**Product**
A floor-mounted, four-axis palletizing robot arm. It lifts sacks, crates and cartons from a conveyor and stacks them on pallets.

**Who needs it and why**
- Small packing plants still stack by hand and have no robot staff.
- We are a specialist maker. Dealers install the arm, so it must arrive whole and bolt down.
- Volume: 200 a year.

**Work**
- 50 kg at the tool face, gripper included, out to 1,600 mm from the swing axis.
- At 1,200 mm from that axis, the tool face travels from 100 to 1,250 mm above the mounting face.
- The load stays level everywhere.
- Swing of the arm: 300° each way, 150°/s. Turn of the load: 300° each way, 175°/s.
- 400 cycles an hour over two shifts, each with a 100° swing and back.
- Repeatability: ±0.5 mm.

**Stopping and restarting**
- A power failure must not let the load sink.
- After four weeks switched off, the arm restarts without a search for its zero positions.
- The means of doing this can be renewed without disturbing the main cable connections.

**Fits and supplies**
- Floor: four M16 anchors on a 360 mm square.
- Tool: ISO 9409-1-80-6-M8.
- 3 × 380 V, 4.5 kW at most, from a separate control cabinet.
- The tool needs 6 bar air through an 8 mm hose, and 24 V signals.

**Surroundings**
- Dusty indoor halls, -5 to 40 °C.
- Mass: 350 kg at most.

**Cost**
- Works cost up to €9,000 without the cabinet, for a dealer's price near €18,000.

**Design reasoning**

## What the reach asks of the joints

I put the shoulder 220 mm in front of the swing axis and 570 mm above the sole. The lower arm is 750 mm, the forearm 720 mm, and the tool axis lies 150 mm beyond the wrist pivot. With the elbow 24° up, the links enclose 114°. Shoulder to wrist is then √(750² + 720² − 2·750·720·cos 114°) = 1,233 mm, and the reach is 220 + 1,233 + 150 = 1,603 mm.

At 1,200 mm radius the pivot can rise √(1,233² − 830²) = 912 mm above the shoulder. The tool face, 72 mm below the pivot, reaches 570 + 912 − 72 = 1,410 mm. Downward it passes the 100 mm mark with the lower arm about 66° forward, inside its 86° range.

## Four choices that settle the layout

| Question | Taken | Alternative | Why it loses |
|---|---|---|---|
| Keeping the load level | Two parallelograms of rods | A fifth servo at the wrist | It must hold about 90 N m. The tool axis's own drive gives 85 rated, so a larger set is needed, with over 4 kg at the arm's end |
| Elbow drive | On the elbow axis | At the shoulder, with a push rod | The 20 kg drive costs 20·9.81·0.75 = 147 N m at the shoulder, a tenth of its rating. That is cheaper than a third linkage |
| Gravity | Carried by the motors | Spring balancer | Static torque stays below the rated torque, so the balancer buys nothing essential |
| Waist motor | Beside a hollow reducer | On the axis | It would block the way of eight leads and a hose, which must survive 300° each way |

The cost aim decides the second and third rows. It also makes waist and elbow share one model of 1.0 kW servo.

## Torque at each axis

With the rods holding the wrist level, the load acts on the drives as if it hung at the wrist pivot. The worst static case at the shoulder has the lower arm about 70° forward and the elbow 24° up:

- load and wrist: 60 kg at 1.20 m, 710 N m
- forearm and elbow drive: 44 kg at about 0.77 m, 330 N m
- lower arm, rods and crank: about 290 N m

That is about 1,330 N m, with link masses still estimated.

| Axis | Motor × ratio × 85% | Rated / peak | Need |
|---|---|---|---|
| Waist | 6.4 N m × 96.3 | 520 / 1,570 N m | Acceleration only |
| Shoulder | 11.5 × 156 | 1,500 / 3,800 | About 1,330 static |
| Elbow | 6.4 × 161 | 870 / 2,400 | About 500 static |
| Tool | 1.27 × 81 | 85 / 250 | Acceleration only |

At full reach the swinging inertia is about 225 kg m², of which the load is 50·1.6² = 128. Leaving out the motor's own inertia, the waist's peak gives 7 rad/s², so it reaches 173°/s in 0.43 s.

Cycloidal reducers suit the repeatability target: one arc minute at 1.6 m is already 0.47 mm. The waist's spur gears, 29 and 76 teeth of module 2, stand before the reducer. Their 0.16 mm of play at 76 mm radius is divided by 36.75, which leaves 0.09 mm at the tool.

## Rods that must not fold flat

The upper rod joins the wrist's horn to a free crank at the elbow. The rear rod ties that crank to a lug on the turntable. Rods and links match: 720 with 720, 750 with 750.

A parallelogram loses its lever as it folds. The horn reaches 166 mm forward and 136 up. With the forearm level, the upper rod has a lever of 136 mm; at 27° up only 46 mm is left, and the rod carries 90/0.046 ≈ 2 kN. It would fold at 39.3°, so buffers meet the crank's tail at 30.5°. The rear lug stands 24° above level, which leaves levers of 78 mm with the lower arm 47° back and 113 mm at 86° forward.

At the drives' peaks I estimate up to 8.9 kN in the upper rod. Buckling is remote: a 25 mm iron rod of 720 mm holds about 60 kN. Bending of its neighbours matters more, since the rod pulls beside the crank. The crank's front arm is therefore 28 mm deep, where its other bars are 16. Stress and fatigue under that force are still to be calculated, for the crank and for the aluminium horn.

## Castings where the shape is hollow

At 200 a year, wooden or resin patterns pay off and metal dies don't. Sand casting gives closed box sections with drums, lugs and stops in one piece.

The lower arm is a box about 120 × 84 mm with 10 mm walls. Even if the shoulder's whole peak moment reached its weakest section, at the cable's hole, it would see about 3,800,000·60/4,100,000 = 56 MPa. The hole's edge sees up to three times that, 168 MPa, where common ductile iron yields at 250; its fatigue life has yet to be worked out. I chose ductile iron for stiffness; aluminium of the same section would bend more than twice as far. The wrist is aluminium, since each kilogram there costs 12 N m at the shoulder.

| Pieces | Material | Process |
|---|---|---|
| Base | Cast iron | Sand cast, milled |
| Turntable, arms, crank, rods, rod bracket | Ductile iron | Sand cast, milled or bored |
| Wrist body | Aluminium A356 | Sand cast, milled |
| Waist plate, motor plates, caps, spacers, cable tube | Steel C45 | Turned; milled and drilled where needed |
| Tool flange | Steel C45 | Turned, drilled, zinc plated |
| Pins, crank stub, wrist shaft | 42CrMo4 | Turned, ground |
| Waist gears | 16MnCr5 | Turned, hobbed, case-hardened |
| Covers, connector plate, cable plates | Steel S235 | Laser cut; tapped where needed |
| Battery board | FR4 | Etched, soldered |

The castings need draft and about 3 mm of stock on machined faces; the hollow ones also need holes that carry their cores. Both joint faces of the lower arm are cut in one set-up, which keeps its axes parallel.

Motors, reducers, bearings, seals, buffers and connectors are bought.

## Nine lines through a turning waist

The leads and hose are clamped behind the connector plate, lie in a spiral of 3.25 turns in the base, and rise through a 40 mm tube. The spiral winds and unwinds like a clock spring. The arm's conduit enters the shoulder hub on its axis, where it only twists. A loop behind the elbow gives slack as the forearm goes down. Air and signals end at an outlet and a socket on the wrist.

## Building and servicing it

Assembly runs upward: base, waist reducer, turntable, shoulder reducer, lower arm, then the forearm with the elbow reducer. Each motor goes in once its joint is closed. The wrist follows, then upper rod, crank and rear rod, and last the harness. Rod bearings are pressed on their pins at the bench.

Each reducer has a grease nipple on the motor's side and a drain plug at its output. The backup cell comes out on its own hatch, with the connector plate left shut. Gauge pins set the zeros.

## Check against the brief

| Target | Verdict |
|---|---|
| 50 kg at 1,600 mm | Reach met: 1,603 mm. Load met at rest: 1,330 of 1,500 N m at the shoulder; strength in motion to be tested |
| 100 to 1,250 mm high at 1,200 mm | Met: from below 100 up to 1,410 mm |
| Load level | Met by geometry; play to be tested |
| Swing and turn | Range and speed met: 360° each way, for the waist a little over 300° once it has its stop; 173 and 197°/s. A safe end to the waist's swing is missed |
| 400 cycles an hour | To be tested; planned moves take 6.5 of 9 s |
| ±0.5 mm | To be tested |
| No sinking | Holding met by calculation: brakes bear 20·156 = 3,120 N m at the shoulder and 12·161 = 1,930 at the elbow. The drop while they close is to be tested |
| Four weeks off, renewable | Met by calculation: 0.2 mA for 672 h is 0.13 Ah, a small part of an AA lithium cell; own hatch |
| Floor and tool faces | Met: four 18 mm holes for M16 on a 360 mm square; six M8 on an 80 mm circle, with rim 100 and recess 50. The anchors need a 20 mm steel plate on the floor, which the buyer has yet to agree to supply |
| Arrives whole, bolts down | Open: the model has no lifting points yet for its 300 kg, and must get them |
| Supply | 380 V met; 4.5 kW needs a limit in the cabinet, which isn't set yet: the shoulder's peak at its full 113°/s would take 3,800·1.97 = 7.5 kW before losses, so the controller has to hold the four drives' joint draw to 4.2 kW. That leaves 0.3 kW for the cabinet's own needs, of which the 24 V supply gives out 24·6 = 144 W. The limit slows the hardest lifts and swings, so the cycle test has to run with it. The draw over a whole cycle is to be tested: the motors' ratings total 4.2 kW at their shafts, and losses come on top |
| Air and signals | Met as far as the wrist: 8 mm hose with fittings for 10 bar, 24 V lead. The gripper's own lines must follow its turn, 300° each way; the buyer is still to be asked about that |
| Dust, -5 to 40 °C | To be tested; joints have lip seals |
| 350 kg | Met: 300 kg |
| 200 a year | The processes suit about four a week; the hours in foundry, machining and assembly aren't added up yet |
| €9,000 | Not costed; shared servos, sand castings and the missing balancer serve it |

I accept these weak spots, all but the first and the rod pin:

- The waist has only a software limit, so a control fault could overwind the spiral, and tear live leads and the gripper's air hose. Before release it needs a hard stop with a trailing dog between base and turntable, which leaves 300° each way but not 360°. The model doesn't have it yet. The loaded arm at full speed brings ½·225·3.0² = 1.0 kJ. At 130 mm radius, a buffer that gives 20 mm takes 50 kN on average, and the motor's peak adds 1,570/0.13 = 12 kN. Dog, track, buffers and screws have to be worked out for that load, in the 54 mm between the waist plate and the reducer's flange, and clear of the waist's gauge pin. Whether the stop can catch the arm is then to be tested. The leads' life needs a test.
- The lower arm leans fully back only with the elbow let down.
- The rod pin in the aluminium horn allows only 45 N m on its screw. That clamps with about 45/(0.2·0.012) = 19 kN, while the rod's 8.9 kN pulls 21 mm beside the horn. Whether the joint stays closed must be calculated before release; if not, the spacer needs a wider steel seat.
- The battery hatch clears a neighbouring screw head by 1 mm.

design.py (build123d, millimetres) builds the pieces and their assembly, and ends with product, the parts list, where each made piece names the folder of its shop programs. Its other words: bodies: what moves as one, the first standing still; joins: how the copies of a body hold; joints: a tree, each at 0 in the pose drawn; loops: pins that close a linkage; couples: gears, screws, belts and cables; cables: drawn only; order: each copy with the way it comes from, and how far; show: about six seconds of the product at work; stands: false if it is held, hung or bolted down; mounted: what a wall, door or bench holds; yearly: how many are made in a year; spec: the ratings, loads, sizes and flows of such a product; drives: what moves each axis; tools: tool points with their payload; tolerances: datums, sizes and fits that matter, by piece. Part 1 of 4:

FILE: design.py
"""Four-axis palletizing robot arm: 50 kg at 1,600 mm, with two parallelograms that keep the flange level."""

import math
from functools import cache
from typing import NamedTuple

from build123d import *


# ---------------------------------------------------------------- Axes and links
# The arm points along -x. The motors face -y (NEAR); lower arm, crank and rods lie toward +y (FAR).
SHOULDER_OUT, SHOULDER_HIGH = 220, 570
LOWER_ARM, FOREARM, WRIST_OUT, TOOL_DROP = 750, 720, 150, 72
HORN = (-166, 136)  # front arm of the crank, and the wrist's horn: x, z
REAR_ARM, REAR_ANGLE = 240, 24  # rear arm of the crank, and the lug on the turntable
REAR = (REAR_ARM * math.cos(math.radians(REAR_ANGLE)), REAR_ARM * math.sin(math.radians(REAR_ANGLE)))
SHOULDER_RANGE, ELBOW_RANGE, FULL_TURN = (-47, 86), (-58, 24), (-360, 360)
SLOPE_STOPS = (-103.5, 30.5)  # of the forearm against the crank; horn and forearm would fall in line at 39.3
OVERRUN = 0.5  # from the end of a range to its buffer; the draft of the cast faces adds as much again

# ---------------------------------------------------------------- Shop standards
DRAFT, STOCK, LEAD_IN = 1.2, 3, 0.5
SLIP, TIGHT = 0.04, 0.05  # off a spigot; on a pressed shaft
BALL_FIT, HOUSING_FIT = 0.01, 0.02  # on a bearing's journal; off its seat
PITCH = {3: 0.5, 4: 0.7, 5: 0.8, 6: 1, 8: 1.25, 10: 1.5, 12: 1.75, 16: 2}
TAP_DRILL = {3: 2.5, 4: 3.3, 5: 4.2, 6: 5, 8: 6.8, 10: 8.5, 12: 10.2}
CLEAR = {3: 3.4, 4: 4.5, 5: 5.5, 6: 6.6, 8: 9, 10: 11, 12: 13.5, 16: 18}
HEAD = {3: 5.5, 4: 7, 5: 8.5, 6: 10, 8: 13, 10: 16, 12: 18, 16: 24}
DRILL_POINT, JIG_POINT, CENTRE_HOLE = 140, 118, 3  # of carbide drills; of the twist drills for side holes
DOWEL, DOWEL_LONG, DOWEL_HOLE = 8, 20, 11
SEAL_WASHER = {4: (4.5, 7, 1), 6: (6.7, 10, 1)}  # under the screws of the input gears, which stand in grease
HARD_WASHER = {10: (10.5, 18, 1.6), 12: (13, 20, 2)}  # under the carriers' screws
CORD, CORD_GROOVE = 2, (1.5, 2.6)  # O-rings, and their grooves: depth, width
RING_LEAD = (0.9, 0.9 / math.tan(math.radians(30)))  # the mouth of a bore that an O-ring enters: width, depth
PORT_PITCH, PORT_DEEP, PORT_WAY, CROSS_WAY, PLUG_LONG = 1, 10, {8: 5.5, 10: 8.5}, {8: 4.5, 10: 6.6}, 8  # ports for taper plugs and air fittings, M8x1 and M10x1
ZERO_PIN = 6  # each axis is at its zero when a gauge pin goes through its pair of reamed holes
UP, DOWN, NEAR, FAR, BACK, FRONT = (0, 0, 1), (0, 0, -1), (0, -1, 0), (0, 1, 0), (1, 0, 0), (-1, 0, 0)


class Holes(NamedTuple):
    """Holes from the points at, against out. kind: drilled, tapped or reamed. seat: diameter and height of a spot face above them; fine: a fine thread's pitch;
    runout: how far a blind hole is drilled past its thread, where that is less than usual."""
    at: list
    out: tuple
    d: float
    depth: float
    kind: str = "drilled"
    through: bool = True
    seat: tuple = ()
    fine: float = 0
    point: float = DRILL_POINT
    runout: float = 0

    @property
    def pitch(self):
        return self.fine or PITCH.get(self.d, 1)

    @property
    def drill(self):
        return {"tapped": self.d - self.fine if self.fine else TAP_DRILL.get(self.d), "reamed": round(self.d - 0.2, 2)}.get(self.kind, self.d)

    @property
    def drilled_depth(self):
        """A blind tapped or reamed hole is drilled deeper than it is finished."""
        return self.depth + (0 if self.through else self.runout or {"tapped": round(3 * self.pitch) + 1, "reamed": 2}.get(self.kind, 0))


class Seat(NamedTuple):
    """A machined bore with a lead-in; was: its diameter before; ring: an O-ring enters it."""
    at: tuple
    out: tuple
    d: float
    depth: float
    was: float = 0
    ring: bool = False


class Flat(NamedTuple):
    """A machined face, round (a diameter) or oblong (two sizes), cleared to rise above it; hole: the opening in its middle."""
    at: tuple
    out: tuple
    size: object
    rise: float = 8
    hole: float = 0


class Turned(NamedTuple):
    """A turned piece: its steps (diameter, length) from z = start upward, outside and inside; rings: the bores that an O-ring enters."""
    outside: list
    inside: list = []
    start: float = 0
    rings: tuple = ()

    @property
    def end(self):
        return self.start + sum(length for _, length in self.outside)


class Buffer(NamedTuple):
    """A round polyurethane buffer with a threaded stud"""
    d: float
    high: float
    stud: int

    @property
    def stud_long(self):
        return self.stud + 2


def ring_of(pcd, angles, centre=(0, 0)):
    """Points on a pitch circle: at the angles given, or so many evenly."""
    angles = [360 * k / angles for k in range(angles)] if isinstance(angles, int) else angles
    return [(centre[0] + pcd / 2 * math.cos(math.radians(a)), centre[1] + pcd / 2 * math.sin(math.radians(a))) for a in angles]


def at_z(z, spots):
    return [(x, y, z) for x, y in spots]


def at_y(y, spots):
    return [(x, y, z) for x, z in spots]


def swung(angle, points, centre=(0, 0)):
    """Points (along, aside) on a ray from centre at angle; aside counts anticlockwise."""
    cos, sin = math.cos(math.radians(angle)), math.sin(math.radians(angle))
    return [(centre[0] + along * cos - aside * sin, centre[1] + along * sin + aside * cos) for along, aside in points]


def buffer_taps(buffer, angle, aside, alongs, y, root=0, centre=(0, 0)):
    """The holes for buffers at level y, in a drafted face that looks toward the ray at angle and lies aside of it at the level root."""
    side, lean = math.copysign(1, aside), math.tan(math.radians(DRAFT))
    (x, z), = swung(angle, [(0, -side)])
    spots = swung(angle, [(along, aside + side * lean * (y - root)) for along in alongs], centre)
    return Holes(at_y(y, spots), tuple(Vector(x, lean, z).normalized()), buffer.stud, buffer.stud_long + 2, "tapped", False)


def port(at, out, d, reach):
    """A port's thread, and the narrower way behind it."""
    return [Holes([at], out, d, PORT_DEEP, "tapped", False, fine=PORT_PITCH, point=JIG_POINT), Holes([at], out, PORT_WAY[d], reach, through=False, point=JIG_POINT)]


def side_port(angle, r, z, d, reach):
    """A port in the rim of a turned piece, from just outside it."""
    return port(*at_z(z, ring_of(2 * (r + LEAD_IN), [angle])), *at_z(0, ring_of(2, [angle])), d, reach)


def groups_of(offsets, first=90):
    """Three groups of screws, one over each post of a reducer's carrier."""
    return tuple(first + 120 * k + a for k in range(3) for a in offsets)


CORNERS = [45, 135, 225, 315]


# ---------------------------------------------------------------- Bought drives
class Motor(NamedTuple):
    frame: float
    pilot: float
    pilot_high: float
    pcd: float
    screw: int
    flange: float
    shaft: float
    shaft_long: float
    key: tuple  # width, length
    body: float
    length: float


SERVO_1000 = Motor(130, 110, 6, 145, 8, 12, 22, 45, (6, 28), 128, 186)
SERVO_1800 = Motor(130, 110, 6, 145, 8, 12, 22, 45, (6, 28), 156, 216)
SERVO_400 = Motor(60, 50, 3, 70, 5, 7, 14, 30, (5, 18), 74, 98)
SMALL_SOCKET = (36, 0, SERVO_400.body - 10)  # under its terminal box


class Reducer(NamedTuple):
    """A two-stage cycloidal reducer, from its output face at z = 0 toward the motor; its sizes are those of its class"""
    hub: float
    body: float
    flange: float
    pilot: float
    levels: tuple  # the case begins, its flange begins and ends, the case ends
    discs: tuple  # the room of the two cycloid discs
    length: float
    bore: float
    cranks: float  # pitch circle of the three crankshafts
    spur: float  # their spur gears
    case_pcd: float
    case_screw: int
    hub_pcd: float
    hub_screw: int
    hub_angles: tuple
    ratio: float


WAIST_REDUCER = Reducer(170, 240, 280, 200, (10, 62, 76, 82), (26, 46), 66, 72, 110, 40, 258, 10, 136, 10, groups_of((-15, 0, 15)), 36.75)
SHOULDER_REDUCER = Reducer(160, 196, 238, 196, (20, 56, 76, 85), (41, 69), 83, 42, 76, 54, 218, 12, 132, 12, groups_of((-27, -9, 9, 27)), 156)
ELBOW_REDUCER = Reducer(126, 156, 192, 156, (10, 56, 74, 82), (39, 66), 80, 42, 64, 44, 174, 10, 102, 10, groups_of((-22, 0, 22)), 161)
WRIST_REDUCER = Reducer(80, 102, 124, 96, (8, 11, 20, 52), (24, 40), 50, 16, 36, 24, 113, 5, 64, 6, groups_of((-30, 30)), 81)
CASE_SCREWS = 12
CRANK_ANGLES = groups_of((60,))
HUB_DOWEL_PCD = 0.54  # of the carrier's diameter, on the first post

# ---------------------------------------------------------------- Base
FOOT_HALF, FOOT_WAIST, FOOT_PAD, FOOT_PAD_ROOT, FOOT_HIGH = 216, 193, 135, 95, 19
ANCHOR_SQUARE, FLOOR_PLATE = 360, 20  # the anchors go into a steel plate on the floor, which belongs to the site
BASE_HIGH, CONE_FOOT, CONE_TOP, BASE_WALL, BASE_REGISTER = 200, 332, 288, 17, 200
BOX_ROWS = [(90, 106, 196), (160, 106, 196), (222, 122, 213), (300, 122, 213)]  # x, half width, height
BOX_END, BOX_WALL, BOX_WINDOW, BOX_MIDDLE = 290, 14, (176, 150), 107
COIL_FLOOR_LOW, COIL_FLOOR, COIL_FLOOR_HOLE = 5, 12, 84  # the harness lies coiled on it
NOTCH_PCD, NOTCHES, NOTCH_WIDE, NOTCH_FLOOR = 260, 12, 30, 14
BASE_DOWEL = ring_of(NOTCH_PCD, [15])
ANCHORS = [(sx * ANCHOR_SQUARE / 2, sy * ANCHOR_SQUARE / 2) for sx in (-1, 1) for sy in (-1, 1)]
PANEL_SCREWS = [(sy * 99, dz) for sy in (-1, 1) for dz in (-80, 0, 80)]

BASE_SOLE = Flat((40, 0, 0), DOWN, (530, 440))
BASE_ANCHORS = Holes(at_z(FOOT_HIGH - 2, ANCHORS), UP, CLEAR[16], FOOT_HIGH - 2, seat=(36, 3))
BASE_FLOOR_PINS = Holes(at_z(0, [(s * 146, -s * ANCHOR_SQUARE / 2) for s in (-1, 1)]), DOWN, 10, FOOT_HIGH, "reamed")
BASE_TOP = Flat((0, 0, BASE_HIGH), UP, CONE_TOP + 4, hole=BASE_REGISTER - 2 * STOCK)
BASE_SEAT = Seat((0, 0, BASE_HIGH), UP, BASE_REGISTER, 15, BASE_REGISTER - 2 * STOCK)
BASE_TAPS = Holes(at_z(BASE_HIGH, ring_of(NOTCH_PCD, NOTCHES)), UP, 12, 24, "tapped", False)
BASE_PIN = Holes(at_z(BASE_HIGH, BASE_DOWEL), UP, DOWEL, DOWEL_HOLE, "reamed", False)
BASE_REAR = Flat((BOX_END, 0, BOX_MIDDLE), BACK, (256, 226), 12)
BASE_PANEL_TAPS = Holes([(BOX_END, y, BOX_MIDDLE + dz) for y, dz in PANEL_SCREWS], BACK, 6, BOX_WALL, "tapped")
BASE_FOOT_TAP = Holes(at_z(0, [(-90, -160)]), DOWN, 8, FOOT_HIGH, "tapped")
BASE_EARTH = Holes([(BOX_END - BOX_WALL - STOCK, -74, BOX_MIDDLE - 22)], BACK, 6, 12, "tapped", False, (26, 4))  # on a boss inside the window

PANEL, PANEL_THICK = (216, 186), 4  # connector plate
SOCKETS, SOCKET_CUTOUT, SOCKET_HOLES = [(-28, 34), (-28, -34)], (86, 35), (103, 32)  # size 16B bulkhead housings
BOARD, BOARD_THICK, BOARD_AT, BOARD_POSTS, BOARD_LIFT = (46, 84), 1.6, (60, 22), (38, 76), 10
HATCH, HATCH_THICK, HATCH_WINDOW = (56, 114), 3, (50, 88)  # the board comes out with its hatch, while the connector plate stays shut
HATCH_SCREWS, HATCH_WASHER = [(0, s * 50) for s in (-1, 1)], (4.3, 8, 0.5)  # toothed washers lock them, and earth the hatch through its paint
BOARD_CELL, BOARD_PLUGS = (-9, 0), [(14, 22), (14, -22)]  # the holder of an AA backup cell, and a plug for each harness socket
CELL_PEG, CELL_PEGS = 2.64, [(BOARD_CELL[0] + s * 6, BOARD_CELL[1] + s * 23.24) for s in (-1, 1)]
EARTH_STUD, AIR_INLET, AIR_INLET_HOLE = (74, -60), (44, -58), 16.5
GRIP_AT, GRIP_PLATE, GRIP_POSTS, GRIP_LIFT = (-8, 0), (88, 60), [(-34, 0), (34, 0)], 100  # the plate that holds the harness's fixed end

# ---------------------------------------------------------------- Waist
SUMP_D, SUMP_DEEP, SUMP_WAY_OUT, SUMP_ANGLE = 110, 2, 49, 45  # under the reducer, where its old grease leaves
WAIST_PLATE = Turned([(BASE_REGISTER - 3 * SLIP, 8), (286, 32)], [(45, 32 - SUMP_DEEP), (SUMP_D, SUMP_DEEP), (WAIST_REDUCER.hub, 8)], -8, (WAIST_REDUCER.hub,))
WAIST_FLOOR = WAIST_PLATE.end - 8
WAIST_PLATE_HOLES = Holes(at_z(NOTCH_FLOOR, ring_of(NOTCH_PCD, NOTCHES)), UP, CLEAR[12], NOTCH_FLOOR)
WAIST_PLATE_TAPS = Holes(at_z(WAIST_FLOOR, ring_of(WAIST_REDUCER.hub_pcd, WAIST_REDUCER.hub_angles)), UP, 10, 19, "tapped", False)
WAIST_PLATE_PIN = Holes(at_z(0, BASE_DOWEL), DOWN, DOWEL, DOWEL_HOLE, "reamed", False)
WAIST_OUTLET = side_port(SUMP_ANGLE, WAIST_PLATE.outside[1][0] / 2, 12, 10, WAIST_PLATE.outside[1][0] / 2 - SUMP_WAY_OUT + 5)
WAIST_SUMP_WAY = Holes(at_z(WAIST_FLOOR - SUMP_DEEP, ring_of(2 * SUMP_WAY_OUT, [SUMP_ANGLE])), UP, CROSS_WAY[10], 10, through=False)
WAIST_ZERO = ring_of(WAIST_REDUCER.case_pcd, [135])
WAIST_PLATE_ZERO = Holes(at_z(WAIST_PLATE.end, WAIST_ZERO), UP, ZERO_PIN, 12, "reamed", False)
CABLE_TUBE = Turned([(45 + 1.4 * TIGHT, 32 - SUMP_DEEP), (48, 144 + SUMP_DEEP)], [(40, 176)], -32)
TUBE_BUSH = (36, 46, 12)  # in each end of the tube: bore, flange, length
# The leads in the tube and in both clamps: diameter, x, y. The last five go on up the arm in one conduit
LEADS = {"shoulder": (12, -7.5, -8.5), "waist": (10, 4, -11.5), "waist brake": (5, 12.5, -7.5), "waist encoder": (5, 11, -1.8),
         "elbow": (12, -5.3, 6), "wrist": (9, 3.9, 11.6), "air": (8, 3.2, -0.3), "signals": (6, 8.3, 4.8), "earth": (4, -3.2, 14.4)}
COIL_TURNS, COIL_RADII, COIL_START = 3.25, (128, 60), -45  # the harness's spiral in the base
CONDUIT, CONDUIT_HOLE = 28, 36
TABLE_LEVEL = BASE_HIGH + WAIST_FLOOR + WAIST_REDUCER.levels[2]

MODULE, PINION_TEETH, WHEEL_TEETH, BACKLASH = 2, 29, 76, 0.08  # first stage of the waist
WAIST_MOTOR_OUT = MODULE * (PINION_TEETH + WHEEL_TEETH) / 2
GEAR_LEVEL, GEAR_WIDE, GEAR_PCD = 9, 16, 80
CENTRE_GEAR = Turned([(MODULE * (WHEEL_TEETH + 2), GEAR_WIDE)], [(64, GEAR_WIDE)])
CENTRE_GEAR_HOLES = Holes(at_z(GEAR_WIDE - 7, ring_of(GEAR_PCD, 6)), UP, CLEAR[6], GEAR_WIDE - 7, seat=(11, 7))
WAIST_PINION = Turned([(MODULE * (PINION_TEETH + 2), GEAR_WIDE + 1), (40, 34)], [(30, 11), (SERVO_1000.shaft, 40)])
PINION_KEYWAY = (6, 13.8)  # DIN 6885: width, and depth from the axis

# ---------------------------------------------------------------- Turntable, from the underside of its flange
SHOULDER = (-SHOULDER_OUT, SHOULDER_HIGH - TABLE_LEVEL)
TABLE_D, TABLE_THICK, DECK_D, DECK_HIGH, GEAR_ROOM = 280, 16, 232, 54, (172, 28)
CENTRE_BOSS, PINION_BOSS, PINION_ROOM = (96, 64), 86, 68
MOTOR_PAD, MOTOR_PAD_LOW, MOTOR_PAD_HIGH = 136, 33, 66
DRUM_D, DRUM_NEAR, DRUM_FAR, DRUM_BORE, DRUM_FLOOR = 264, -87, 28, 242, -8
PEDESTAL = [(-132, 10), (-318, 196), SHOULDER, (-90, 262), (-38, 92), (-32, 72), (-18, 58), (-18, 10)]
PEDESTAL_NEAR, PEDESTAL_WALL, PEDESTAL_ROOT = -46, 18, 14
FRONT_POCKET = [(-100, 0), (-200, 160), (-330, 220), (-330, 0)]
REAR_POCKET = [(0, 125), (-100, 100), (-135, 100), (-172, 160), (-150, 270), (0, 270)]  # over a solid root
BRACKET_PAD, BRACKET_PAD_LEVEL, BRACKET_FACE, BRACKET_WALL = (84, 56), 60, 112, 24
BRACKET_SCREWS = [(sx * 27, BRACKET_PAD_LEVEL + sz * 14) for sx in (-1, 1) for sz in (-1, 1)]
BRACKET_DOWELS = [(0, BRACKET_PAD_LEVEL + sz * 16) for sz in (-1, 1)]
TABLE_SCREW_ANGLES = [s * (42 + 16 * k) for s in (-1, 1) for k in range(6)]
TABLE_DOWEL = ring_of(WAIST_REDUCER.case_pcd, [145])
SCALLOP_D, SCALLOP_PCD, SCALLOP_HIGH = 63, 300, 8  # seats of the screw heads, back-faced from the rim
# Shoulder stops: two dogs on the lower arm's hub meet two buffers on a block of the pedestal
DOG_ANGLES, DOG, DOG_NEAR, DOG_TIP_FAR = (204, 30), [(85, 0), (154, 0), (147, 43), (80, 52)], 35, 62  # their faces; the outline: along the face, behind it
SHOULDER_BUFFERS, SHOULDER_BUFFER_OUT, SHOULDER_BUFFER_Y = [Buffer(50, 40, 10), Buffer(50, 20, 10)], 130, 57  # forward, back
BLOCK_FACES = [(DOG_ANGLES[0] + SHOULDER_RANGE[1] + OVERRUN, SHOULDER_BUFFERS[0].high), (DOG_ANGLES[1] + SHOULDER_RANGE[0] - OVERRUN, -SHOULDER_BUFFERS[1].high)]
BLOCK_REACH, BLOCK_ROOT, BLOCK_FAR = (103, 160), 20, 86

TABLE_SOLE = Flat((0, 0, 0), DOWN, 300, hole=WAIST_REDUCER.pilot - 2 * STOCK)
TABLE_REGISTER = Seat((0, 0, 0), DOWN, WAIST_REDUCER.pilot, 7, WAIST_REDUCER.pilot - 2 * STOCK, True)
# The centre gear runs between two 61812. The upper one is pressed on its sleeve on the bench, and slides in the turntable, which leaves it end play.
# The lower one belongs to the reducer and stands on a shoulder of the carrier; it bears a fifth of the tooth force, and the sleeve's foot is a push fit in it
SLEEVE_BEARING, SLEEVE_BEARING_LEVELS, SLEEVE_PLAY = (60, 78, 10), (-60, 31.5), 0.5
TABLE_BEARING_SEAT = Seat((0, 0, GEAR_ROOM[1]), DOWN, SLEEVE_BEARING[1] + HOUSING_FIT, SLEEVE_BEARING_LEVELS[1] + SLEEVE_BEARING[2] + SLEEVE_PLAY - GEAR_ROOM[1], 54)
TABLE_SEAL_SEAT = Seat((0, 0, GEAR_ROOM[1] + TABLE_BEARING_SEAT.depth), DOWN, 70, 12, 54)
TABLE_HOLES = Holes(at_z(0, ring_of(WAIST_REDUCER.case_pcd, TABLE_SCREW_ANGLES)), DOWN, CLEAR[10], TABLE_THICK + 6)
TABLE_PIN = Holes(at_z(0, TABLE_DOWEL), DOWN, DOWEL, DOWEL_HOLE, "reamed", False)
TABLE_ZERO = Holes(at_z(0, WAIST_ZERO), DOWN, ZERO_PIN, TABLE_THICK + 6, "reamed")
TABLE_MOTOR_FACE = Flat((WAIST_MOTOR_OUT, 0, MOTOR_PAD_HIGH), UP, (MOTOR_PAD + 8, MOTOR_PAD + 4))
TABLE_MOTOR_SEAT = Seat(TABLE_MOTOR_FACE.at, UP, SERVO_1000.pilot, 7, PINION_ROOM, True)
TABLE_MOTOR_TAPS = Holes(at_z(MOTOR_PAD_HIGH, ring_of(SERVO_1000.pcd, CORNERS, (WAIST_MOTOR_OUT, 0))), UP, 8, 16, "tapped", False)
TABLE_GREASE = Holes(at_z(DECK_HIGH - 3, [(8, -72)]), UP, 6, 9, "tapped", False, (18, 8))
TABLE_GREASE_WAY = Holes(TABLE_GREASE.at, UP, TAP_DRILL[6], DECK_HIGH - 3 - GEAR_ROOM[1])
DRUM_FACE = Flat(*at_y(DRUM_FLOOR, [SHOULDER]), NEAR, DRUM_BORE - 2, 5, SHOULDER_REDUCER.body - 2 * STOCK)
DRUM_SEAT = Seat(DRUM_FACE.at, NEAR, SHOULDER_REDUCER.body, DRUM_FAR - DRUM_FLOOR + 1, SHOULDER_REDUCER.body - 2 * STOCK)
DRUM_TAPS = Holes(at_y(DRUM_FLOOR, ring_of(SHOULDER_REDUCER.case_pcd, CASE_SCREWS, SHOULDER)), NEAR, 12, 23, "tapped", False)
TABLE_BRACKET_FACE = Flat((0, BRACKET_FACE, BRACKET_PAD_LEVEL), FAR, (BRACKET_PAD[0] + 6, BRACKET_PAD[1] + 4), 5)
TABLE_BRACKET_TAPS = Holes(at_y(BRACKET_FACE, BRACKET_SCREWS), FAR, 10, BRACKET_WALL + 4, "tapped", False)  # the upper two run through
TABLE_BRACKET_PINS = Holes(at_y(BRACKET_FACE, BRACKET_DOWELS), FAR, DOWEL, DOWEL_HOLE, "reamed", False)
CLAMP_LEVEL, CLAMP_OUT, CLAMP_WIDE, CLAMP_HOLE, CLAMP_THICK = 85, 99, 60, 44, 3  # the bracket that holds the cables over their tube
TABLE_CLAMP_FACE = Flat((0, CLAMP_OUT, CLAMP_LEVEL), UP, (BRACKET_PAD[0] + 12, BRACKET_WALL + 6), 6)
TABLE_CLAMP_TAPS = Holes(at_z(CLAMP_LEVEL, [(s * 14, CLAMP_OUT) for s in (-1, 1)]), UP, 6, 12, "tapped", False)
BLOCK_TAPS = [buffer_taps(buffer, *face, [SHOULDER_BUFFER_OUT], SHOULDER_BUFFER_Y, BLOCK_ROOT, SHOULDER) for buffer, face in zip(SHOULDER_BUFFERS, BLOCK_FACES)]
SHOULDER_ZERO = (244, [DOG_ANGLES[0] - 9])  # through the front dog into the drum: pitch circle, angle
DRUM_ZERO = Holes(at_y(DRUM_FAR, ring_of(*SHOULDER_ZERO, SHOULDER)), FAR, ZERO_PIN, 12, "reamed", False)


# ---------------------------------------------------------------- Motor plates, from the reducer's flange toward the motor
class MotorPlate(NamedTuple):
    """room: between the reducer's case and the floor of its recess; runout: of the motor's screw holes, which stay blind over the grease"""
    reducer: Reducer
    disc: float
    high: float
    grease_pcd: float
    room: float = 3
    runout: float = 0
    grease_angle: float = 90

    @property
    def turned(self):
        """The seal goes in from the reducer's side, lip toward the grease, against a shoulder."""
        recess, seat = self.reducer.levels[3] - self.reducer.levels[2] + self.room, [(INPUT_SEAL[1], INPUT_SEAL[2] + 1), (44, 3), (SERVO_1000.pilot, 7)]
        return Turned([(self.reducer.flange, self.disc), (PAD_CORNERS, self.high - self.disc)],
                      [(self.reducer.pilot, recess), (60, self.high - recess - sum(length for _, length in seat)), *seat], rings=(self.reducer.pilot, SERVO_1000.pilot))

    @property
    def holes(self):
        return Holes(at_z(self.disc, ring_of(self.reducer.case_pcd, CASE_SCREWS)), UP, CLEAR[self.reducer.case_screw], self.disc)

    @property
    def taps(self):
        return Holes(at_z(self.high, ring_of(SERVO_1000.pcd, CORNERS)), UP, 8, 15, "tapped", False, runout=self.runout)

    @property
    def grease(self):
        return Holes(at_z(self.disc, ring_of(self.grease_pcd, [self.grease_angle])), UP, 6, self.disc - self.turned.inside[0][1], "tapped")


PAD_SQUARE, PAD_CORNERS, INPUT_SEAL = 132, 176, (38, 55, 8)
SHOULDER_PLATE = MotorPlate(SHOULDER_REDUCER, 20, 32, 164, room=1, runout=3)
ELBOW_PLATE = MotorPlate(ELBOW_REDUCER, 18, 57, 149, grease_angle=83)  # a grease gun's coupler passes between the pad and the screws' heads

# ---------------------------------------------------------------- Lower arm, from the shoulder axis
ARM_NEAR, ARM_FAR, ARM_WALL = 52, 136, 10
ARM_PARTING = (ARM_NEAR + ARM_FAR) / 2
ARM_ROWS = [(20, 96, 22), (60, 86, 22), (110, 73, 22), (165, 65, 21), (230, 63, 20), (400, 61, 20), (570, 59, 20), (635, 61, 20), (685, 70, 20), (730, 85, 20)]  # z, half width, corner
ARM_HUB, ARM_HUB_NEAR, ARM_CUP, ARM_CUP_FLOOR = 202, 34, 174, 72
ELBOW_HUB, ELBOW_HUB_NEAR, ELBOW_CUP, ELBOW_CUP_FLOOR = 182, 51, 158, 80
STUB_BOSS, STUB_FACE, STUB_D, RIB = 64, 141, 35, 10
SHOULDER_OUTPUT = DRUM_FLOOR + SHOULDER_REDUCER.levels[1]
ELBOW_FLOOR = 2
ELBOW_OUTPUT = ELBOW_FLOOR + ELBOW_REDUCER.levels[1]
ARM_CORE_HOLES, ARM_CORE_HOLE, ARM_FRONT_LEVEL, ARM_FRONT_HOLE = [224, 567], 45, 616, 30
ARM_CABLE_LEVEL = 598  # where the conduit leaves at the rear
SHELF, SHELF_LEVEL, SHELF_NEAR, SHELF_NOTCH = (72, 16), 152, 30, (26, 14)
FLANK_PAD, FLANK_PAD_LEVEL, FLANK_PAD_Y = (136, 42), LOWER_ARM - 94, (56, 100)  # flats for the elbow's buffers
ZERO_EAR, ELBOW_ZERO = (22, 40), (209, [90])
ELBOW = (0, LOWER_ARM)

ARM_FACE = Flat((0, ARM_HUB_NEAR, 0), NEAR, ARM_HUB + 2, 5, SHOULDER_REDUCER.hub - 2 * STOCK)
ARM_SEAT = Seat(ARM_FACE.at, NEAR, SHOULDER_REDUCER.hub, SHOULDER_OUTPUT - ARM_HUB_NEAR, ring=True)
ARM_HOLES = Holes(at_y(ARM_CUP_FLOOR, ring_of(SHOULDER_REDUCER.hub_pcd, SHOULDER_REDUCER.hub_angles)), FAR, CLEAR[12], ARM_CUP_FLOOR - SHOULDER_OUTPUT, seat=(22, 4))
ARM_PIN = Holes([(0, SHOULDER_OUTPUT, HUB_DOWEL_PCD * SHOULDER_REDUCER.hub / 2)], NEAR, DOWEL, DOWEL_HOLE, "reamed", False)
ARM_TOP_FACE = Flat((0, ELBOW_HUB_NEAR, LOWER_ARM), NEAR, ELBOW_HUB + 2, 5, ELBOW_REDUCER.hub - 2 * STOCK)
ARM_TOP_SEAT = Seat(ARM_TOP_FACE.at, NEAR, ELBOW_REDUCER.hub, ELBOW_OUTPUT - ELBOW_HUB_NEAR, ring=True)
ARM_TOP_HOLES = Holes(at_y(ELBOW_CUP_FLOOR, ring_of(ELBOW_REDUCER.hub_pcd, ELBOW_REDUCER.hub_angles, ELBOW)), FAR, CLEAR[10], ELBOW_CUP_FLOOR - ELBOW_OUTPUT, seat=(22, 4))
ARM_TOP_PIN = Holes([(0, ELBOW_OUTPUT, LOWER_ARM + HUB_DOWEL_PCD * ELBOW_REDUCER.hub / 2)], NEAR, DOWEL, DOWEL_HOLE, "reamed", False)
STUB_HEAD_SEAT = Seat((0, ELBOW_OUTPUT, LOWER_ARM), NEAR, 47, 7)
STUB_SEAT = Seat((0, ELBOW_OUTPUT + STUB_HEAD_SEAT.depth, LOWER_ARM), NEAR, STUB_D, STUB_FACE - ELBOW_OUTPUT - STUB_HEAD_SEAT.depth, 27)
STUB_BOSS_FACE = Flat((0, STUB_FACE, LOWER_ARM), FAR, STUB_BOSS + 4, 4)
ARM_EARTH = Holes([(0, ARM_CUP_FLOOR, -15)], FAR, 6, 13, "tapped", False, (40, 4))
COVER_LEVEL, COVER_D, COVER_THICK, COVER_PCD = ARM_FAR + 1, 198, 2, 187
COVER_FACE = Flat((0, COVER_LEVEL, 0), FAR, ARM_HUB + 2, 4, ARM_CUP)
COVER_TAPS = Holes(at_y(COVER_LEVEL, ring_of(COVER_PCD, 6)), FAR, 5, 10, "tapped", False)
DOG_ZERO = Holes(at_y(DOG_NEAR, ring_of(*SHOULDER_ZERO)), NEAR, ZERO_PIN, 52, "reamed")
DOG_TAPS = Holes(at_y(DOG_NEAR, swung(DOG_ANGLES[0], [(138, -10), (134, -35)])), NEAR, 6, 12, "tapped", False)
EAR_ZERO = Holes(at_y(ARM_NEAR, ring_of(*ELBOW_ZERO, ELBOW)), NEAR, ZERO_PIN, ARM_PARTING - ARM_NEAR + 4, "reamed")


def hub_outlet(centre, hub, floor, angle, out):
    """Old grease leaves a reducer at its output face, behind a spur gear, and the hub by a radial port"""
    mouth, way = at_y(floor + 11, ring_of(hub, [angle], centre)), at_y(0, ring_of(2, [angle]))
    return [*port(*mouth, *way, 10, hub / 2 - out + 4), Holes(at_y(floor, ring_of(2 * out, [angle], centre)), NEAR, CROSS_WAY[10], 11, through=False, point=JIG_POINT)]


ARM_OUTLETS = [hub_outlet((0, 0), ARM_HUB, SHOULDER_OUTPUT, 270, 54), hub_outlet(ELBOW, ELBOW_HUB, ELBOW_OUTPUT, 30, 46)]

# ---------------------------------------------------------------- Forearm, from the elbow axis
FOREARM_WALL = 7
FOREARM_ROWS = [(62, -86, 80, 38, 16), (105, -63, 66, 37, 16), (140, -48, 62, 36, 16), (178, -42, 62, 35, 15), (300, -29, 62, 33, 15), (470, -11, 62, 30, 14),
                (605, 0, 61, 28, 13), (635, -1, 58, 28, 13), (668, -10, 44, 28, 13), (712, -22, 26, 28, 13)]  # out, bottom, top, half width, corner
ELBOW_DRUM, ELBOW_DRUM_NEAR, ELBOW_DRUM_FAR, ELBOW_DRUM_BORE, ELBOW_RING = 222, -45, 48, 197, 32
FOREARM_CORE_HOLES = [(-200, 12, 50), (-458, 24, 27)]  # x, z, diameter
FOREARM_PADS, FOREARM_PAD, FOREARM_PAD_LEVEL = [-200, -512], 30, 69
CONDUIT_AT = -146
DRUM_PAD, DRUM_PAD_ANGLE = (14, 24), 60
NECK_SLOT_AT, NECK_SLOT, NECK_LEVEL, NECK_SLOPE = -662, (42, 30), 46, 23  # where the leads to the wrist come out
NECK_LEADS, NECK_RISE = {"wrist": -8, "air": 1.5, "signals": 9.5}, 10  # their y, and the angle at which they leave
NECK_GROMMET, NECK_GRIP, NECK_FLARE = 15, 8, (2, 10)  # the grommet's depth; how far back it lets each lead go; its mouths: wider by, long
BRANCH_AT, BRANCH_SLOT, BRANCH_CABLE = (-112, -8, 24), (34, 22), (16, -6)  # where the elbow motor's cables come out at the rim
TIP_D, TIP_HALF, PIVOT_D = 66, 32, 25
# Elbow stops: two posts with buffers meet the flanks of the lower arm. Their tips meet the crank's tail, before the parallelogram can fold
POST_RAYS = [(270 + ELBOW_RANGE[0] - OVERRUN, -1), (270 + ELBOW_RANGE[1] + OVERRUN, 1)]  # where the lower arm then points, and the side on which the post stands
POST_FACE, POST_ROOT, POST_FAR = 92, 24, 156
POST = [(50, POST_FACE), (117, POST_FACE), (117, 136), (84, 136)]  # along the ray, aside
POST_FOOT = [(90, 40), (120, 88), (120, 139), (80, 139), (0, 104)]
ELBOW_BUFFER, ELBOW_BUFFER_OUT, ELBOW_BUFFER_Y = Buffer(40, 25, 8), 94, 76
TAIL_BUFFER, TAIL_BUFFER_OUT, TAIL_BUFFER_Y = Buffer(20, 15, 6), (83, 105), POST_FAR - 10

FOREARM_FACE = Flat((0, ELBOW_FLOOR, 0), NEAR, ELBOW_DRUM_BORE - 2, 5, ELBOW_REDUCER.body - 2 * STOCK)
FOREARM_SEAT = Seat(FOREARM_FACE.at, NEAR, ELBOW_REDUCER.body, ELBOW_RING - ELBOW_FLOOR, ELBOW_REDUCER.body - 2 * STOCK)
FOREARM_TAPS = Holes(at_y(ELBOW_FLOOR, ring_of(ELBOW_REDUCER.case_pcd, CASE_SCREWS)), NEAR, 10, 21, "tapped", False)
TIP_FACES = [Flat((-FOREARM, s * TIP_HALF, 0), (0, s, 0), TIP_D + 4, 5) for s in (-1, 1)]
TIP_SEAT = Seat(TIP_FACES[0].at, NEAR, PIVOT_D, 2 * TIP_HALF)
POST_TAPS = [buffer_taps(ELBOW_BUFFER, ray, side * POST_FACE, [ELBOW_BUFFER_OUT], ELBOW_BUFFER_Y) for ray, side in POST_RAYS]
POST_TIP_TAPS = [buffer_taps(TAIL_BUFFER, ray, side * POST_FACE, TAIL_BUFFER_OUT, TAIL_BUFFER_Y) for ray, side in POST_RAYS]
FOREARM_ZERO = Holes(at_y(ELBOW_DRUM_FAR, ring_of(*ELBOW_ZERO)), FAR, ZERO_PIN, 10, "reamed", False)
FOREARM_PAD_TAPS = Holes([(x, 0, FOREARM_PAD_LEVEL + 1) for x in FOREARM_PADS], UP, 6, FOREARM_PAD_LEVEL - 62 + FOREARM_WALL + 2, "tapped")

# ---------------------------------------------------------------- Rods and their pins
ROD_D, EYE_D, EYE_WIDE, EYE_SHOULDER, EYE_GAP, LUG_THICK, LUG_D = 25, 62, 32, 5, 5, 32, 52
ROD_FLARE = [(14, 26, 14), (36, 21, 14), (58, 15, 13), (85, ROD_D / 2, ROD_D / 2)]  # from the eye, half height, half width
ROD_BEARING, ROD_SEAL = (20, 42, 12), (25, 35, 4)  # two 6004 and a seal in each eye
ROD_CAP_PCD = 52
LUG_NEAR = 145
LUG_FAR, LUG_PARTING = LUG_NEAR + LUG_THICK, LUG_NEAR + LUG_THICK / 2
UPPER_ROD_Y, REAR_ROD_Y = LUG_NEAR - EYE_GAP - EYE_WIDE / 2, LUG_FAR + EYE_GAP + EYE_WIDE / 2
PIN_SINK = (32, 12)  # the rear rod's pin screws are sunk in their lugs, so that the lower arm passes them


def rod_pin(sunk):
    shank = LUG_THICK + 8 - sunk
    return Turned([(ROD_BEARING[0] - SLIP / 2, shank), (ROD_BEARING[0] + BALL_FIT, 2 * ROD_BEARING[2]), (26, 3)], start=-shank - 2 * ROD_BEARING[2])


ROD_PIN, REAR_ROD_PIN = rod_pin(0), rod_pin(PIN_SINK[1])
ROD_PIN_TAP, REAR_ROD_PIN_TAP = (Holes([(0, 0, pin.start)], DOWN, 12, 25, "tapped", False) for pin in (ROD_PIN, REAR_ROD_PIN))
ROD_SPACER = Turned([(ROD_SEAL[0], EYE_GAP + EYE_SHOULDER)], [(20.1, EYE_GAP + EYE_SHOULDER)])
ROD_CAP = Turned([(ROD_BEARING[1] - SLIP, 3), (EYE_D - 1, 4), (36, 4)], [(35, 5), (0, 6)], -3)
ROD_CAP_HOLES = Holes(at_z(4, ring_of(ROD_CAP_PCD, 6)), UP, CLEAR[4], 4)
ROD_CAP_TAP = Holes([(0, 0, ROD_CAP.end)], UP, 6, 6, "tapped")


class Eye(NamedTuple):
    """A rod's eye, at x along the rod; side: -1 or 1, where its cap lies."""
    x: float
    side: int

    @property
    def faces(self):
        return [Flat((self.x, s * EYE_WIDE / 2, 0), (0, s, 0), EYE_D + 4, 5) for s in (self.side, -self.side)]

    @property
    def seat(self):
        return Seat(self.faces[0].at, (0, self.side, 0), ROD_BEARING[1] - BALL_FIT, EYE_WIDE - EYE_SHOULDER, 29)

    @property
    def opening(self):
        return Seat(self.faces[1].at, self.faces[1].out, ROD_SEAL[1], EYE_SHOULDER, 29)

    @property
    def taps(self):
        return Holes(at_y(self.side * EYE_WIDE / 2, ring_of(ROD_CAP_PCD, 6, (self.x, 0))), (0, self.side, 0), 4, 10, "tapped", False)


UPPER_EYES, REAR_EYES = [Eye(0, 1), Eye(FOREARM, -1)], [Eye(0, 1), Eye(LOWER_ARM, 1)]

# ---------------------------------------------------------------- Crank, from the elbow axis
CRANK_BAR, CRANK_THICK, CRANK_HUB, CRANK_HUB_FAR = 22, 16, 92, 193
CRANK_PARTING = POST_FAR + 4 + CRANK_THICK / 2
CRANK_RIB = PIN_SINK[1]  # the upper rod pulls beside the front arm, so arm and lug are deeper on the far side, and the pin's screw is sunk
CRANK_LUGS = [(HORN, LUG_FAR + CRANK_RIB), (REAR, LUG_FAR)]  # with their far faces
TAIL_FACE, TAIL_REACH, TAIL_NEAR = 80, (69, 120), ARM_FAR + 3
TAIL = [swung(ray - slope, [(along, side * TAIL_FACE) for along in TAIL_REACH[::-side]]) for (ray, side), slope in zip(POST_RAYS, SLOPE_STOPS)]
CRANK_BEARING, CRANK_SEAL, CRANK_CAP_PCD = (STUB_D, 62, 18, 14), (45, 55, 7), 76  # two 32007 back to back: bore, outside, width, cup's width
CRANK_SHIM, CONE_SHIM = (50, 62, 1), (STUB_D, 45, 1)  # between the cups, and between the cones: that one is chosen to set them, and the nut is drawn tight on it
CAGE_PROUD, CAGE_ROOM = CRANK_BEARING[2] - CRANK_BEARING[3], 59  # how far a cone stands out of its cup, and the bore that clears it
CRANK_CONES = (CRANK_HUB_FAR - 2 - 2 * CRANK_BEARING[2] - CRANK_SHIM[2], CRANK_HUB_FAR - 2)  # their outer ends
CRANK_SHOULDER = CRANK_CONES[0] + CAGE_PROUD
CRANK_FACES = [Flat((x, LUG_NEAR, z), NEAR, LUG_D + 4, 5) for (x, z), _ in CRANK_LUGS] + [Flat((x, y, z), FAR, LUG_D + 4, 5) for (x, z), y in CRANK_LUGS]
CRANK_HUB_FACES = [Flat((0, y, 0), out, CRANK_HUB + 4, 5, 48) for y, out in ((LUG_NEAR, NEAR), (CRANK_HUB_FAR, FAR))]
CRANK_SEAT = Seat((0, CRANK_HUB_FAR, 0), FAR, CRANK_BEARING[1] - HOUSING_FIT, CRANK_HUB_FAR - CRANK_SHOULDER, 48)
CRANK_RELIEF = Seat((0, CRANK_SHOULDER, 0), FAR, CAGE_ROOM, CAGE_PROUD + 1, 48)
CRANK_SEAL_SEAT = Seat((0, CRANK_CONES[0] - 1, 0), FAR, CRANK_SEAL[1], CRANK_SEAL[2], 48)
CRANK_OPENING = Seat((0, LUG_NEAR, 0), NEAR, 52, CRANK_SEAL_SEAT.at[1] - CRANK_SEAL[2] - LUG_NEAR, 48)
CRANK_PINS = Holes(at_y(LUG_FAR, [HORN, REAR]), FAR, ROD_BEARING[0], LUG_THICK, "reamed")
CRANK_SINK = Holes(at_y(LUG_NEAR + PIN_SINK[1], [REAR]), NEAR, ROD_BEARING[0], 1, seat=PIN_SINK)
CRANK_FRONT_SINK = Holes(at_y(LUG_FAR, [HORN]), FAR, ROD_BEARING[0], 1, seat=PIN_SINK)
CRANK_TAPS = Holes(at_y(CRANK_HUB_FAR, ring_of(CRANK_CAP_PCD, 6)), FAR, 5, 13, "tapped", False)
STUB_THREAD, LOCKNUT = (STUB_D, 1.5, 13), (50, 11)  # for a GUK nut with a nylon ring
CRANK_STUB = Turned([(45, 6), (STUB_D + TIGHT, STUB_SEAT.depth), (STUB_D - BALL_FIT, CRANK_CONES[1] - 3 - STUB_FACE), (STUB_D - 2.5, 3), (STUB_D, STUB_THREAD[2])], start=-6)
CRANK_SPACER = Turned([(CRANK_SEAL[0], CRANK_CONES[0] - STUB_FACE)], [(STUB_D + 0.1, CRANK_CONES[0] - STUB_FACE)])
CRANK_CAP = Turned([(CRANK_SEAT.d - SLIP, CAGE_PROUD + 2), (88, 5), (66, 11)], [(CAGE_ROOM, 18.5), (0, 3.5)], -CAGE_PROUD - 2)
CRANK_CAP_HOLES = Holes(at_z(5, ring_of(CRANK_CAP_PCD, 6)), UP, CLEAR[5], 5)

# ---------------------------------------------------------------- Rod bracket, in the turntable's frame
LUG = (SHOULDER[0] + REAR[0], SHOULDER[1] + REAR[1])
BRACKET_THICK, BRACKET_NECK, BRACKET_GUSSET = 22, 20, 150
BRACKET_SOLE = Flat((0, BRACKET_FACE, BRACKET_PAD_LEVEL), NEAR, (BRACKET_PAD[0] + 6, BRACKET_PAD[1] + 4), 5)
BRACKET_LUG_FACES = [Flat((LUG[0], y, LUG[1]), out, LUG_D + 4, 5) for y, out in ((LUG_NEAR, NEAR), (LUG_FAR, FAR))]
BRACKET_HOLES = Holes(at_y(BRACKET_FACE + 58, BRACKET_SCREWS), FAR, CLEAR[10], 58, seat=(20, 3))
BRACKET_PINS = Holes(at_y(BRACKET_FACE, BRACKET_DOWELS), NEAR, DOWEL, DOWEL_HOLE, "reamed", False)
BRACKET_PIN = Holes(at_y(LUG_NEAR + PIN_SINK[1], [LUG]), NEAR, ROD_BEARING[0], LUG_THICK - PIN_SINK[1], "reamed", seat=PIN_SINK)

# ---------------------------------------------------------------- Wrist, from its pivot
HORN_NEAR, HORN_FAR, HORN_WEB, HORN_RIM, HORN_EYE = 56, 88, 19, 7, 33  # the rod pulls beside the horn and bends its web
WRIST_PLAN = [(0, -61), (-176, -61), (-215, -22), (-216, 0), (-210, 56), (-197, HORN_FAR), (-50, HORN_FAR), (0, 61)]
WRIST_LOW, WRIST_HIGH, CHEEK_D, CHEEK_IN, CHEEK_OUT, FORK_DEEP = -25, 21, 74, TIP_HALF + 2, 64, 76
HORN_FACE = UPPER_ROD_Y - EYE_WIDE / 2 - EYE_GAP
HORN_FRONT, HORN_HEEL = -195, 12
HORN_ROOT = 120  # within this circle round the pivot the horn is solid, and joins the cheek
HORN_WINDOW = [(-140, 32), (-140, 108), (-64, 32)]
WRIST_PAD, WRIST_PAD_HIGH, WRIST_SOLE = 72, 43, -30
PIVOT_BEARING, PIVOT_SEAL, WRIST_CAP_PCD, WRIST_SEAL = (PIVOT_D, 47, 15, 11.5), (32, 47, 7), 60, (25, 35, 7)  # 32005
FLANGE_AXIS = (-WRIST_OUT, 0)

WRIST_UNDERSIDE = Flat((*FLANGE_AXIS, WRIST_SOLE), DOWN, 132, 7, WRIST_REDUCER.pilot - 2 * STOCK)
WRIST_SEAT = Seat(WRIST_UNDERSIDE.at, DOWN, WRIST_REDUCER.pilot, 34, WRIST_REDUCER.pilot - 2 * STOCK, True)
WRIST_TAPS = Holes(at_z(WRIST_SOLE, ring_of(WRIST_REDUCER.case_pcd, CASE_SCREWS, FLANGE_AXIS)), DOWN, 5, 13, "tapped", False)
WRIST_MOTOR_FACE = Flat((*FLANGE_AXIS, WRIST_PAD_HIGH), UP, (WRIST_PAD + 4, WRIST_PAD + 2), 6)
WRIST_MOTOR_SEAT = Seat(WRIST_MOTOR_FACE.at, UP, SERVO_400.pilot, 4, 29)
WRIST_SEAL_SEAT = Seat((*FLANGE_AXIS, 26), DOWN, WRIST_SEAL[1], 10, 29)  # bored from the reducer's side
WRIST_MOTOR_TAPS = Holes(at_z(WRIST_PAD_HIGH, ring_of(SERVO_400.pcd, CORNERS, FLANGE_AXIS)), UP, 5, 11, "tapped", False)
CHEEK_FACES = [Flat((0, s * CHEEK_OUT, 0), (0, s, 0), CHEEK_D + 4, rise, 40) for s, rise in ((-1, 5), (1, HORN_FAR + 2 - CHEEK_OUT))]
CHEEK_SEAT = Seat(CHEEK_FACES[0].at, NEAR, PIVOT_BEARING[1] - HOUSING_FIT, 2 * CHEEK_OUT, 40)
CHEEK_TAPS = [Holes(at_y(s * CHEEK_OUT, ring_of(WRIST_CAP_PCD, 6)), (0, s, 0), 5, 13, "tapped", False) for s in (-1, 1)]
HORN_LUG_FACE = Flat((HORN[0], HORN_FACE, HORN[1]), FAR, LUG_D + 8, 5)
HORN_WASHER_FACE = Flat((HORN[0], HORN_FACE - LUG_THICK, HORN[1]), NEAR, 34, 4)
HORN_PIN = Holes([HORN_LUG_FACE.at], FAR, ROD_BEARING[0], LUG_THICK, "reamed")  # the spacer bears on aluminium here: this pin's screw is tightened to 45 N m only
WRIST_GREASE = Holes([(-WRIST_OUT, HORN_FAR - 1, 11)], FAR, 6, 10, "tapped", False, (14, 2))
WRIST_GREASE_WAY = Holes(WRIST_GREASE.at, FAR, TAP_DRILL[6], HORN_FAR - 27)
WRIST_VENT = port((-WRIST_OUT - 14, WRIST_PLAN[0][1], 11), NEAR, 8, 34)

AIR_WAY = (-92, 42, -4)  # the tool's air goes down into the body here, and out at its far side
AIR_PORTS = [port((*AIR_WAY[:2], WRIST_HIGH), UP, 10, WRIST_HIGH - AIR_WAY[2] + 6), port((AIR_WAY[0] - 1, HORN_FAR, AIR_WAY[2]), FAR, 10, HORN_FAR - AIR_WAY[1])]
TOOL_SOCKET_AT, TOOL_SOCKET_SLOPE = (-204, 26, 50), 20  # the in-line socket for the tool's signals
CLIP_TAP = Holes([(TOOL_SOCKET_AT[0] - 2, 22, WRIST_HIGH)], UP, 4, 10, "tapped", False)
FLANGE_ZERO_ANGLE = 112  # an angled gauge pins the wrist's underside to the flange's rim
WRIST_ZERO = Holes(at_z(WRIST_LOW, ring_of(144, [FLANGE_ZERO_ANGLE], FLANGE_AXIS)), DOWN, ZERO_PIN, 12, "reamed", False)

# The shaft slides through cones, spacers and the forearm's tip, and its end screw draws them tight against its head
PIVOT_HALF = TIP_HALF + 11 + PIVOT_BEARING[2]
WRIST_SHAFT = Turned([(PIVOT_D - BALL_FIT, 2 * PIVOT_HALF - 1), (30, 3)], start=1 - PIVOT_HALF)
WRIST_SHAFT_TAP = Holes([(0, 0, WRIST_SHAFT.start)], DOWN, 6, 16, "tapped", False)
END_WASHER = (6.6, 28, 3)
WRIST_SPACER = Turned([(PIVOT_SEAL[0], 11)], [(PIVOT_D + 0.1, 11)])
WRIST_SHIM = (37, 47, 0.5)  # chosen at assembly, to set the bearings
WRIST_CAP = Turned([(CHEEK_SEAT.d - SLIP, 5.5), (72, 4), (48, 4)], [(40, 10), (0, 3.5)], -5.5)
WRIST_CAP_HOLES = Holes(at_z(4, ring_of(WRIST_CAP_PCD, 6)), UP, CLEAR[5], 4)

# The tool face is ISO 9409-1-80-6-M8: rim 100 h8, recess 50 H7, six M8 and one pin hole 8 H7 on 80
TOOL_FLOOR = TOOL_DROP + WRIST_SOLE - WRIST_REDUCER.levels[2]
TOOL_FLANGE = Turned([(100, TOOL_FLOOR + 7)], [(50, 6), (0, TOOL_FLOOR - 6), (WRIST_REDUCER.hub, 7)], rings=(WRIST_REDUCER.hub,))
TOOL_TAPS = Holes(at_z(0, ring_of(80, [30 + 60 * k for k in range(6)])), DOWN, 8, 13, "tapped", False)
TOOL_PIN = Holes(at_z(0, ring_of(80, [0])), DOWN, 8, 9, "reamed", False)
TOOL_CLOCK = 15  # the carrier's screws lie between the holes of the tool face
TOOL_DOWEL = Holes(at_z(TOOL_FLOOR, ring_of(HUB_DOWEL_PCD * WRIST_REDUCER.hub, [90 + TOOL_CLOCK])), UP, DOWEL, DOWEL_HOLE, "reamed", False)
TOOL_HOLES = Holes(at_z(12, ring_of(WRIST_REDUCER.hub_pcd, [a + TOOL_CLOCK for a in WRIST_REDUCER.hub_angles])), DOWN, CLEAR[6], TOOL_FLOOR - 12, seat=(11, 12))
TOOL_RIM, TOOL_WAY_OUT, TOOL_WAY_LEVEL = TOOL_FLANGE.outside[0][0] / 2, 22, 14
TOOL_OUTLET = side_port(FLANGE_ZERO_ANGLE - 60, TOOL_RIM, TOOL_WAY_LEVEL, 8, TOOL_RIM - TOOL_WAY_OUT + 4)  # for the wrist's old grease
TOOL_WAY = Holes(at_z(TOOL_FLOOR, ring_of(2 * TOOL_WAY_OUT, [FLANGE_ZERO_ANGLE - 60])), UP, CROSS_WAY[8], TOOL_FLOOR - TOOL_WAY_LEVEL, through=False)
TOOL_ZERO = Holes(at_z(TOOL_WAY_LEVEL, ring_of(2 * (TOOL_RIM + LEAD_IN), [FLANGE_ZERO_ANGLE])), *at_z(0, ring_of(2, [FLANGE_ZERO_ANGLE])), ZERO_PIN, 7, "reamed", False, point=JIG_POINT)


# ================================================================ Features
def plane(at, out):
    out, across = Vector(out), Vector(FAR if abs(out[0]) > 0.1 else BACK)
    return Plane(at, x_dir=across - out * across.dot(out), z_dir=out)


def outline(points, corner=0):
    """A flat face through the points, with rounded corners."""
    face = Face(Wire.make_polygon([(*p, 0) for p in points]))
    return face.fillet_2d(corner, face.vertices()) if corner else face


def oblong(size, centre=(0, 0), corner=0):
    return outline([(centre[0] + sx * size[0] / 2, centre[1] + sy * size[1] / 2) for sx, sy in ((-1, -1), (1, -1), (1, 1), (-1, 1))], corner)


def disc(d, centre=(0, 0)):
    return Face(Wire.make_circle(d / 2, Plane((*centre, 0))))


def spun(points):
    """A solid of revolution about z, from its half section (radius, z)."""
    return Solid.revolve(Face(Wire.make_polygon([(r, 0, z) for r, z in points])), 360, Axis.Z)


def post(d, z0, z1, centre=(0, 0)):
    return Solid.make_cylinder(d / 2, z1 - z0, Plane((*centre, z0)))


def tube(inner, outer, z0, z1, edge=0.0):
    r, R = inner / 2, outer / 2
    if not edge:
        return spun([(r, z0), (R, z0), (R, z1), (r, z1)])
    return spun([(r + edge, z0), (R - edge, z0), (R, z0 + edge), (R, z1 - edge), (R - edge, z1), (r + edge, z1), (r, z1 - edge), (r, z0 + edge)])


def tapered(face, y0, y1, edge=0):
    """A face (x, z), laid across at y0 and drawn to y1 with draft; edge rounds its far end."""
    face = plane((0, y0, 0), NEAR).location * face
    face = face if face.normal_at().Y * (y1 - y0) > 0 else -face
    solid = Solid.extrude_taper(face, (0, y1 - y0, 0), DRAFT, flip_inner=False)
    return solid.fillet(edge, solid.faces().sort_by(Axis.Y)[-1 if y1 > y0 else 0].edges()) if edge else solid


def drafted(face, y0, y1, parting=0, edge=0):
    """The same to both sides of a parting at which it is widest."""
    return tapered(face, parting, y0, edge).fuse(tapered(face, parting, y1, edge)).solid()


def upright(solid, z0, z1):
    """Cuts an upright solid to height, with draft to both sides of y = 0."""
    box = solid.bounding_box()
    return (solid & drafted(oblong((box.size.X + 20, z1 - z0), (box.center().X, (z0 + z1) / 2)), box.min.Y - 1, box.max.Y + 1)).solid()


def even(rows, count):
    """Rows at even steps, on curves that pass through the given ones and never overshoot them."""
    rates = [[(v - u) / (b[0] - a[0]) for u, v in zip(a, b)] for a, b in zip(rows, rows[1:])]
    slopes = [rates[0], *([2 * p * q / (p + q) if p * q > 0 else 0 for p, q in zip(a, b)] for a, b in zip(rates, rates[1:])), rates[-1]]
    out = []
    for i in range(count):
        s = rows[0][0] + i * (rows[-1][0] - rows[0][0]) / (count - 1)
        k = max(j for j in range(len(rows) - 1) if rows[j][0] <= s + 1e-9)
        h = rows[k + 1][0] - rows[k][0]
        t = (s - rows[k][0]) / h
        out.append([(1 + 2 * t) * (1 - t) ** 2 * a + t * (1 - t) ** 2 * h * p + t * t * (3 - 2 * t) * b + t * t * (t - 1) * h * q
                    for a, b, p, q in zip(rows[k], rows[k + 1], slopes[k], slopes[k + 1])])
    return out


def limb(rows, at, wall=0, span=None, count=30):
    """A cast limb along the z of at, through rows (along, low, high, half thickness, corner), drafted from its middle. With wall: the room inside it, over span."""
    sections = []
    for s, low, high, half, corner in even(rows, count):
        if span and not span[0] <= s <= span[1]:
            continue
        low, high, half = low + wall, high - wall, half - wall
        lean = 1.3 * half * math.tan(math.radians(DRAFT))
        face = outline([(low, 0), (low + lean, -half), (high - lean, -half), (high, 0), (high - lean, half), (low + lean, half)])
        face = face.fillet_2d(corner - wall / 2, [v for v in face.vertices() if abs(v.Y) > 1])
        sections.append(at.offset(s).location * face.outer_wire())
    return Solid.make_loft(sections)


def skin(steps, start, inside=False, rings=()):
    """The half section (radius, z) along a row of turned steps, with every outer corner chamfered."""
    points, z, way = [], start, -1 if inside else 1
    for k, (d, length) in enumerate(steps):
        breaks = [d > 0 and (not 0 <= j < len(steps) or way * (d - steps[j][0]) > 2 * LEAD_IN) for j in (k - 1, k + 1)]
        r, end, (wide, deep) = d / 2, z + length, RING_LEAD if inside and d in rings else (LEAD_IN, LEAD_IN)
        points += [(r - way * wide, z), (r, z + deep)] if breaks[0] else [(r, z)]
        points += [(r, end - deep), (r - way * wide, end)] if breaks[1] else [(r, end)]
        z = end
    return points


def turn(piece):
    """Feature: revolves a turned piece's half section."""
    inner = skin(piece.inside or [(0, piece.end - piece.start)], piece.start, True, piece.rings)
    revolve(Plane.XZ.location * outline(skin(piece.outside, piece.start) + inner[::-1]), Axis.Z)


def blend(solids, radius):
    """Feature: adds solids, with a fillet where they meet what is there."""
    add(solids)
    fillet(edges(Select.NEW), radius)


def cut(tool, places):
    with Locations(*places):
        add(tool, mode=Mode.SUBTRACT)


def face_off(*flats):
    """Feature: machined faces."""
    for f in flats:
        cut(Solid.extrude(oblong(f.size) if isinstance(f.size, tuple) else disc(f.size), (0, 0, f.rise)), [plane(f.at, f.out)])


def bore(*seats):
    """Feature: bores, each with its lead-in."""
    for s in seats:
        r, (wide, deep) = s.d / 2, RING_LEAD if s.ring else (LEAD_IN, LEAD_IN)
        cut(spun([(0, 0), (r + wide, 0), (r, -deep), (r, -s.depth), (0, -s.depth)]), [plane(s.at, s.out)])
